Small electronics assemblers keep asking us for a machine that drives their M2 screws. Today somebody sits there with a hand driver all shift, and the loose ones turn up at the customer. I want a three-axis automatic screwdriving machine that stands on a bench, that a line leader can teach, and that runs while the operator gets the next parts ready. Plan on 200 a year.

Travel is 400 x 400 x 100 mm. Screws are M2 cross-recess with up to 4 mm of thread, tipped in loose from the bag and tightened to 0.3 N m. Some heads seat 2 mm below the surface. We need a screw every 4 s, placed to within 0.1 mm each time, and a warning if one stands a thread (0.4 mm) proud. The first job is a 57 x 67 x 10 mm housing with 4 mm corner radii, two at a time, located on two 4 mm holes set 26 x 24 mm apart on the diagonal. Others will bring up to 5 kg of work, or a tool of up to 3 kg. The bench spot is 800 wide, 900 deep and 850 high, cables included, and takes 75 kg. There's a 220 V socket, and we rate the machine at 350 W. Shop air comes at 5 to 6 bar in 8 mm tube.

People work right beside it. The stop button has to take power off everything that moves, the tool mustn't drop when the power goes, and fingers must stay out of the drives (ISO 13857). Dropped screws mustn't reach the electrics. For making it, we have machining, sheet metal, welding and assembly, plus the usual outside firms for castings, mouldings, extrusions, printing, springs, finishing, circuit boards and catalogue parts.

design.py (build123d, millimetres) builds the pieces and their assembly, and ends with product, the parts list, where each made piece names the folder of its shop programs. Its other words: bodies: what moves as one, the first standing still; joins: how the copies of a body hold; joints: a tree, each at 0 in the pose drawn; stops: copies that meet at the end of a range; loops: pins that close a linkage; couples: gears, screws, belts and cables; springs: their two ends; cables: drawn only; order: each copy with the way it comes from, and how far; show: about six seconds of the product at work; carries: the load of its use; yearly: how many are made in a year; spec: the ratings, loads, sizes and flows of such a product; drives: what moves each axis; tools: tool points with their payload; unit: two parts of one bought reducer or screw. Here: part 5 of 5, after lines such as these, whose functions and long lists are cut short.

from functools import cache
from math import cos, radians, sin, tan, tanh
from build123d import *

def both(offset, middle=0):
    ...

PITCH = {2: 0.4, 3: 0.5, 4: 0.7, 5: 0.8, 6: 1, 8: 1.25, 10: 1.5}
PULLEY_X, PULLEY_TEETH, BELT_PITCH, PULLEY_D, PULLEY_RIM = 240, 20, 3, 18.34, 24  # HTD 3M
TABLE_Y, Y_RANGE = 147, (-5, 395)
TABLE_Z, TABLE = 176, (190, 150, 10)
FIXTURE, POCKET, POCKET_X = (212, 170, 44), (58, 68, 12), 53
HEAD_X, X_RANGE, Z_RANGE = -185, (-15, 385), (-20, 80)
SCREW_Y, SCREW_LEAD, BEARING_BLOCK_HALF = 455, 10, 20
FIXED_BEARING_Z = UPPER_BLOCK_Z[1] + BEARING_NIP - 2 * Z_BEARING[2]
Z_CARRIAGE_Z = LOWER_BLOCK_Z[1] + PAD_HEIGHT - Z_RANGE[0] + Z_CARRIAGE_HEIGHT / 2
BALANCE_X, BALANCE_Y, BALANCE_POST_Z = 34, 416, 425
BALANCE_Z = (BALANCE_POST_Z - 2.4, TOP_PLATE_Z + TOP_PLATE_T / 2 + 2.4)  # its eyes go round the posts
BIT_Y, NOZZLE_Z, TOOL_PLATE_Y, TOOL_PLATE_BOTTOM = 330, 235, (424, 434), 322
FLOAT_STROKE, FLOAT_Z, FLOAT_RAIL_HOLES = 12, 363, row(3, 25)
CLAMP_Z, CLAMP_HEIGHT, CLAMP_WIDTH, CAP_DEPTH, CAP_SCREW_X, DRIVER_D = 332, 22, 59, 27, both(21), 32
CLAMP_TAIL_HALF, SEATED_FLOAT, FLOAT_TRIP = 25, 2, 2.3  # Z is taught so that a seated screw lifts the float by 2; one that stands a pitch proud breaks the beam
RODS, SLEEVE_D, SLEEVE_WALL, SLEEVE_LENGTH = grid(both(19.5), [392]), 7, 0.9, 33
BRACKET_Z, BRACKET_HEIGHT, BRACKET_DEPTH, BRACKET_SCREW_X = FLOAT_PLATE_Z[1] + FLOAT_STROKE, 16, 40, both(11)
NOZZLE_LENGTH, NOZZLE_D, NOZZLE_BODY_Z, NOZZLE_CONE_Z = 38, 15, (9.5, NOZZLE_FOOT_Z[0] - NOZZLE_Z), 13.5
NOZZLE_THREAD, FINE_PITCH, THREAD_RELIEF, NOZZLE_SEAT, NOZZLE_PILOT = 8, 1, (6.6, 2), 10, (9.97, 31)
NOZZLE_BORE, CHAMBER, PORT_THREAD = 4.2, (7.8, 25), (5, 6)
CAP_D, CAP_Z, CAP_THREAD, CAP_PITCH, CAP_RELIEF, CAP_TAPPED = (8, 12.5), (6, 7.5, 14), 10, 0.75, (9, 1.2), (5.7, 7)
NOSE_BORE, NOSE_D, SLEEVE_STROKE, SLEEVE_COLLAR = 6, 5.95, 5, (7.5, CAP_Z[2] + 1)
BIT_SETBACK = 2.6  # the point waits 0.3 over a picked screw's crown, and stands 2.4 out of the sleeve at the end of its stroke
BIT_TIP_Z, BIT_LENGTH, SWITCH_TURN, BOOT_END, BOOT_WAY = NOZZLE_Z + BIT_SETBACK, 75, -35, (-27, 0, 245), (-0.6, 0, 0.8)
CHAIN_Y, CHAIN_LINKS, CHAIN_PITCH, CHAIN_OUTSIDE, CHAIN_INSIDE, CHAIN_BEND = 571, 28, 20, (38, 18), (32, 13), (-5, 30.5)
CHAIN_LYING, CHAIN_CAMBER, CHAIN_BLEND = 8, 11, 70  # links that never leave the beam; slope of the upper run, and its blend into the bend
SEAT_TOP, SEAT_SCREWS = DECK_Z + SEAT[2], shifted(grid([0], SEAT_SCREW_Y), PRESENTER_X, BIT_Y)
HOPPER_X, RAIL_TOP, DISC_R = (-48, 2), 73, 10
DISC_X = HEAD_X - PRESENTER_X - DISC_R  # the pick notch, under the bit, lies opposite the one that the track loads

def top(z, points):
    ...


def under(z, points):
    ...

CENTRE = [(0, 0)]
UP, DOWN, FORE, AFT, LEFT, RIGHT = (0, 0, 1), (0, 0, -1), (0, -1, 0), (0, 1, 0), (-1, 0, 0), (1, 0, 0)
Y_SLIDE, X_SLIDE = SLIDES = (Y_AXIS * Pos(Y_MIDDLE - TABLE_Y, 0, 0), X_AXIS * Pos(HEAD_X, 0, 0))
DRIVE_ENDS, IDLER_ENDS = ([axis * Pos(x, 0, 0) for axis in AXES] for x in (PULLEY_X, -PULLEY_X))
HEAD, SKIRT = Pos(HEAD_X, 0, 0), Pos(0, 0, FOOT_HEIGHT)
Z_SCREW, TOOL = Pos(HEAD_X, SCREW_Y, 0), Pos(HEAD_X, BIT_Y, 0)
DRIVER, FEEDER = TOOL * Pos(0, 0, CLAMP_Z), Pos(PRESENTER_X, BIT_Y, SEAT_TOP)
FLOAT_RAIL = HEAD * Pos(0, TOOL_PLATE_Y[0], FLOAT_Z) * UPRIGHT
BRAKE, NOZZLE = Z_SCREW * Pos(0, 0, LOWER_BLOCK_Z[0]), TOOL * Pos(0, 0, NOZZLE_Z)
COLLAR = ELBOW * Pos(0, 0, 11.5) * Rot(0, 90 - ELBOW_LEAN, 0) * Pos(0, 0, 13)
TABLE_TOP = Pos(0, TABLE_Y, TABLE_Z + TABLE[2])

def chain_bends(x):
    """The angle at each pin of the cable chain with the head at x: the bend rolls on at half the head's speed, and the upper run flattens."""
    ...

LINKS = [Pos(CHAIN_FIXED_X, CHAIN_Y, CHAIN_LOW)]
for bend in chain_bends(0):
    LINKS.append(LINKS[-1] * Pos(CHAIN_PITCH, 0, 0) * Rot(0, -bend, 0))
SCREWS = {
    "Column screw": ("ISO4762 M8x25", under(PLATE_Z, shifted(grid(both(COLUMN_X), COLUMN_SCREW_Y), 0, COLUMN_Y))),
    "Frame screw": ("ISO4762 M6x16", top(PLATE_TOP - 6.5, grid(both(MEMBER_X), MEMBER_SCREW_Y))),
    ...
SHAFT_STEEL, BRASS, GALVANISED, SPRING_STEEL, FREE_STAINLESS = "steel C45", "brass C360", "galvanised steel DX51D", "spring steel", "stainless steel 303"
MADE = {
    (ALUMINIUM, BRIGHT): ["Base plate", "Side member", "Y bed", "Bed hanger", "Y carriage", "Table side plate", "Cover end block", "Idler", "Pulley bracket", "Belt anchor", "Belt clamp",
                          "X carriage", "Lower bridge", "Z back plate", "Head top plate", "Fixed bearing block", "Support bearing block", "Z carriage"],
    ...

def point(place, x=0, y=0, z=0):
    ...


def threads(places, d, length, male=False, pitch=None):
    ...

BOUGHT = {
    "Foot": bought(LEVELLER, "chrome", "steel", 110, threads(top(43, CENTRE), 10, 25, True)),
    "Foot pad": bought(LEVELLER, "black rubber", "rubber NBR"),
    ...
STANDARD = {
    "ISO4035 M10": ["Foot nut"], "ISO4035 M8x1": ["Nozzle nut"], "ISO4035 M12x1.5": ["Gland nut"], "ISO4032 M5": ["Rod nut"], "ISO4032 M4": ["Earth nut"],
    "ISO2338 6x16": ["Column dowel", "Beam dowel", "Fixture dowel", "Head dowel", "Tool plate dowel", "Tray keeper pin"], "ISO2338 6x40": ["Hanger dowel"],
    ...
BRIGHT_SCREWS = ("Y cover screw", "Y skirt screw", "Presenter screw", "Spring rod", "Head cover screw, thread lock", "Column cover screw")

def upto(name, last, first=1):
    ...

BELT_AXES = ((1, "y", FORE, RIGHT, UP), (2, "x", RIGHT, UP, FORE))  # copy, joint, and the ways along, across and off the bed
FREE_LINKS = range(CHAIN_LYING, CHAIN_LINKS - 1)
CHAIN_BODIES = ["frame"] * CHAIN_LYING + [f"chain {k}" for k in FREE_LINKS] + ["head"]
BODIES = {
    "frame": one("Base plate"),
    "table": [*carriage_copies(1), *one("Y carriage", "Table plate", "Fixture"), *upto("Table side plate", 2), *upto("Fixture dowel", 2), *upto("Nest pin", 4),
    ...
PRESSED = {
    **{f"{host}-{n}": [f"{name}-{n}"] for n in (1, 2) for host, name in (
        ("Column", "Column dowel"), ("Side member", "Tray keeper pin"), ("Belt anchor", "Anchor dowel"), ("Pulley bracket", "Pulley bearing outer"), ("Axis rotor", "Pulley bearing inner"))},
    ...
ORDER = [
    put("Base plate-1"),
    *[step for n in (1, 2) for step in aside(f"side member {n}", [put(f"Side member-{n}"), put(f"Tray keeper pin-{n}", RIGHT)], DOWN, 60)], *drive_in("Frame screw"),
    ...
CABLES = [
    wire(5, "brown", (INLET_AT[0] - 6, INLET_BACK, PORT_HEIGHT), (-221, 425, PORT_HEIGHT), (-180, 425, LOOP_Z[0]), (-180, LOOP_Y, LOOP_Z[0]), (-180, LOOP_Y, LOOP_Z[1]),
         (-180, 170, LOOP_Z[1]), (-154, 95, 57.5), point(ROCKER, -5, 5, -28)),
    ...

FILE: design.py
# ---------------------------------------------------------------- motion
def chain_hinge(k):
    limits = CHAIN_BEND if k > CHAIN_LYING else (0, CHAIN_BEND[1])  # the beam keeps the first free link from bending back
    return {"name": CHAIN_BODIES[k], "type": "hinge", "on": CHAIN_BODIES[k - 1], "moves": CHAIN_BODIES[k], "at": point(LINKS[k]), "axis": FORE,
            "range": [round(limit - chain_bends(0)[k - 1], 3) for limit in limits], "limp": True}


def traverse(start, end, seconds, steps=14):
    """An S-curve move of the head between two settings; the chain is dragged along."""
    moves = []
    for step in range(1, steps + 1):
        done = (1 - cos(radians(180 * step / steps))) / 2
        move = {joint: round(start[joint] + (value - start[joint]) * done, 2) for joint, value in end.items()}
        move |= {CHAIN_BODIES[k]: round(chain_bends(move["x"])[k - 1] - chain_bends(0)[k - 1], 3) for k in FREE_LINKS}
        moves.append({"move": move, "seconds": round(seconds / steps, 3), "steady": True})
    return moves


def screw_cycle(turn, table_was, pocket):
    """Picks a screw from the presenter and drives it into the work in one pocket."""
    seated, length = 360 * (SCREW_TURNS + 1) * turn, SCREW_TURNS * PITCH[2]
    pick, down = SEAT_TOP + RAIL_TOP + 0.2 - NOZZLE_Z, WORK_Z + RECESS_FLOOR - SEATED_FLOAT - BIT_TIP_Z
    return [{"move": {"z": round(pick, 1)}, "seconds": 0.3}, {"move": {"z": 60}, "seconds": 0.35},
            *traverse({"x": 0, "y": table_was, "presenter disc": 90 * turn - 90}, {**pocket, "presenter disc": 90 * turn}, 0.7),
            {"move": {"z": round(down + 10, 1)}, "seconds": 0.35},  # the last 10 mm are fed at 50 mm/s
            {"move": {"z": round(down, 1), "float": SEATED_FLOAT + length, "sleeve": 1.3, "spindle": seated - 360 * SCREW_TURNS}, "seconds": 0.2},
            {"move": {"float": SEATED_FLOAT, "sleeve": BIT_SETBACK - RECESS_FLOOR + WORK_COUNTERBORE, "spindle": seated}, "seconds": 0.6, "steady": True},
            {"move": {"z": 60, "float": 0, "sleeve": 0}, "seconds": 0.35}, *traverse(pocket, {"x": 0}, 0.7)]


SCREW_TURNS, RECESS_FLOOR, WORK_COUNTERBORE = 10, 0.6, 2  # the bit's point stands 0.6 over the head's bearing face
WORK_Z = TABLE_Z + TABLE[2] + FIXTURE[2] - POCKET[2] + 10 - WORK_COUNTERBORE  # where the head seats in work 10 thick
LEFT_WORK, RIGHT_WORK = ({"x": side * POCKET_X - HEAD_X, "y": BIT_Y - TABLE_Y + side * 20} for side in (-1, 1))
SHOW = [*screw_cycle(1, 0, LEFT_WORK), *screw_cycle(2, LEFT_WORK["y"], RIGHT_WORK), {"move": {"y": 0, "z": 0}, "seconds": 0.6}]

TURN = PULLEY_TEETH * BELT_PITCH  # mm of travel a turn of X or Y
product = {
    "name": "Benchtop three-axis screwdriving robot",
    "yearly": 200,
    "pieces": {**{name: {"folder": name.lower().replace(" ", "_"), "material": material, "finish": finish} for (material, finish), names in MADE.items() for name in names},
               **BOUGHT, **{name: {"bought": standard} for standard, names in STANDARD.items() for name in names},
               **{name: {"bought": standard, "finish": "nickel" if name in BRIGHT_SCREWS else "blackened steel"} for name, (standard, _) in SCREWS.items()},
               "Nozzle": {"folder": "nozzle", "material": BRASS, "finish": "nickel",
                          "threads": threads(top(NOZZLE_LENGTH, CENTRE), NOZZLE_THREAD, 5, True, FINE_PITCH) + threads(under(NOZZLE_BODY_Z[0], CENTRE), CAP_THREAD, CAP_TAPPED[0], pitch=CAP_PITCH)},
               "Nozzle cap": {"folder": "nozzle_cap", "material": BRASS, "finish": "nickel", "threads": threads(top(CAP_Z[2], CENTRE), CAP_THREAD, 3.3, True, CAP_PITCH)}},
    "bodies": BODIES,
    "joins": [*[[name, host, "press"] for host, names in PRESSED.items() for name in names],
              *[[side, "Shell front-1", "weld"] for side in upto("Shell side", 2)],  # TIG butt seams, ground flush before coating
              ["Belt baffle-1", "Beam front cover-1", "weld"],  # short TIG welds along its two bends
              *[[f"Z bumper-{n}", "Support bearing block-1" if n < 3 else "Fixed bearing block-1", "glue"] for n in range(1, 5)],  # self-adhesive
              *[[f"Idler clip-{n}", f"Idler pin-{n}", "snap"] for n in (1, 2)],
              ["Coupling-1", "Z rotor-1", "clamp"], ["Coupling-1", "Ball screw-1", "clamp"],
              ["Bit-1", "Driver spindle-1", "snap"],  # the chuck's sprung balls latch in its groove
              ["Rocker switch-1", "Front panel-1", "snap"], ["Pendant-1", "Deck skin-1", "rests"], ["Presenter base-1", "Presenter plate-1", "rests"]],

    "joints": [
        {"name": "x", "type": "slide", "on": "frame", "moves": "head", "at": point(X_SLIDE, z=10), "axis": RIGHT, "range": X_RANGE},
        {"name": "y", "type": "slide", "on": "frame", "moves": "table", "at": point(Y_SLIDE, z=10), "axis": AFT, "range": Y_RANGE},
        {"name": "z", "type": "slide", "on": "head", "moves": "slide", "at": point(Z_SCREW, z=Z_CARRIAGE_Z), "axis": UP, "range": Z_RANGE},  # over the presenter the taught pick point, at -1.8, ends the stroke
        {"name": "float", "type": "slide", "on": "slide", "moves": "driver", "at": point(FLOAT_RAIL, z=6), "axis": UP, "range": [0, FLOAT_STROKE]},
        {"name": "sleeve", "type": "slide", "on": "driver", "moves": "sleeve", "at": point(NOZZLE, z=10), "axis": UP, "range": [0, SLEEVE_STROKE]},
        {"name": "spindle", "type": "hinge", "on": "driver", "moves": "spindle", "at": point(DRIVER), "axis": DOWN},
        {"name": "z screw", "type": "hinge", "on": "head", "moves": "z screw", "at": point(Z_SCREW, z=FIXED_BEARING_Z), "axis": UP},
        {"name": "presenter disc", "type": "hinge", "on": "frame", "moves": "presenter disc", "at": point(FEEDER, DISC_X, 0, RAIL_TOP), "axis": DOWN},
        *[{"name": f"{axis} {wheel}", "type": "hinge", "on": "frame", "moves": f"{axis} {wheel}", "at": point(ends[n - 1], z=10), "axis": off}
          for n, axis, _, _, off in BELT_AXES for wheel, ends in (("pulley", DRIVE_ENDS), ("idler", IDLER_ENDS))],
        *map(chain_hinge, FREE_LINKS)],  # the links that stay on the beam have hinges too, but count as frame
    "loops": [{"between": CHAIN_BODIES[-2:], "at": point(LINKS[-1]), "axis": FORE}],
    "stops": [{"joint": "x", "at": X_RANGE[0], "between": ["Bumper-5", "Column-1"]}, {"joint": "x", "at": X_RANGE[1], "between": ["Bumper-7", "Column-2"]},
              {"joint": "y", "at": Y_RANGE[0], "between": ["Bumper-3", "Base plate-1"]}, {"joint": "y", "at": Y_RANGE[1], "between": ["Bumper-1", "Base plate-1"]},
              {"joint": "z", "at": Z_RANGE[0], "between": ["Z carriage-1", "Z bumper-1"]}, {"joint": "z", "at": Z_RANGE[1], "between": ["Ball nut-1", "Z bumper-3"]},
              {"joint": "float", "at": 0, "between": ["Driver clamp-1", "Stop sleeve-1"]}, {"joint": "float", "at": FLOAT_STROKE, "between": ["Float plate-1", "Spring bracket-1"]},
              {"joint": "sleeve", "at": 0, "between": ["Nozzle sleeve-1", "Nozzle cap-1"]}, {"joint": "sleeve", "at": SLEEVE_STROKE, "between": ["Nozzle sleeve-1", "Nozzle-1"]}],
    "couples": [*[{"follows": f"{axis} pulley", "drive": axis, "ratio": {"x": -360, "y": 360}[axis] / TURN, "between": [f"Pulley-{n}", f"Belt anchor-{n}"], "belt": f"Belt-{n}"} for n, axis, *_ in BELT_AXES],
                *[{"follows": f"{axis} idler", "drive": f"{axis} pulley", "ratio": 1, "between": [f"Idler-{n}", f"Pulley-{n}"], "belt": f"Belt-{n}"} for n, axis, *_ in BELT_AXES],
                {"follows": "z screw", "drive": "z", "ratio": -360 / SCREW_LEAD, "between": ["Ball screw-1", "Ball nut-1"], "unit": True}],
    # X and Y: at the drive's 4 A rms, 1.6 N m on a 9.55 mm radius hold 168 N; 110 N are left at 600 mm/s, where 9.7 kg at 5 m/s2 ask 64 N.
    # Z: 0.86 N m on a 10 mm lead hold 485 N; 220 N are left at 300 mm/s, where 5 kg at 3 m/s2 ask 106 N with the rotor.
    # When the float sensor trips, Z stops at 5 m/s2 (143 N): in 9 mm from top speed, of the 9.7 that the float has left.
    # Without power the brake's 0.24 N m hold 150 N on Z, three times the loaded slide's weight.
    "drives": [{"joint": "x", "by": ["Axis motor-2", "Axis rotor-2"], "rated": 80, "peak": 150, "speed": 600},
               {"joint": "y", "by": ["Axis motor-1", "Axis rotor-1"], "rated": 80, "peak": 150, "speed": 600},
               {"joint": "z", "by": ["Z motor-1", "Z rotor-1"], "rated": 200, "peak": 450, "speed": 300, "brake": True},
               {"joint": "spindle", "by": ["Driver gear case-1", "Driver spindle-1"], "rated": 0.35, "peak": 1.2, "speed": 6000},
               {"joint": "presenter disc", "by": ["Presenter body-1", "Presenter disc-1"], "rated": 0.03, "peak": 0.06, "speed": 360}],
    "tools": [{"on": "Nozzle cap-1", "at": point(TOOL, z=BIT_TIP_Z), "payload_kg": 3}, {"on": "Fixture-1", "at": point(TABLE_TOP, z=FIXTURE[2]), "payload_kg": 5}],
    "springs": [{"copy": "Sleeve spring-1", "from": ["sleeve", point(NOZZLE, z=SLEEVE_COLLAR[1])], "to": ["driver", point(NOZZLE, z=CHAMBER[1])]},
                *[{"copy": f"Float spring-{n}", "from": ["driver", point(HEAD, *rod, CLAMP_Z + CLAMP_HEIGHT)], "to": ["slide", point(HEAD, *rod, BRACKET_Z)]} for n, rod in enumerate(RODS, 1)],
                *[{"copy": f"Balance spring-{n}", "from": ["slide", point(HEAD, x, BALANCE_Y, BALANCE_Z[0])], "to": ["head", point(HEAD, x, BALANCE_Y, BALANCE_Z[1])]} for n, x in enumerate(both(BALANCE_X), 1)]],
    "cables": CABLES,
    "order": ORDER,
    "show": SHOW,
    "carries": [{"on": ["Fixture-1"], "newtons": 90}],  # 5 kg of work and the bit's thrust
    "spec": {"grams": 61500,
             "volts": 220, "watts": 350,
             "flows": [{"of": "air", "bar": -0.8, "in": point(TOOL, 1.5, 0, NOZZLE_Z + 0.5), "out": point(COLLAR, z=-3)}]},  # the ejector's limit; the leak round the bit leaves about -0.5 bar, 0.4 N on a screw
}
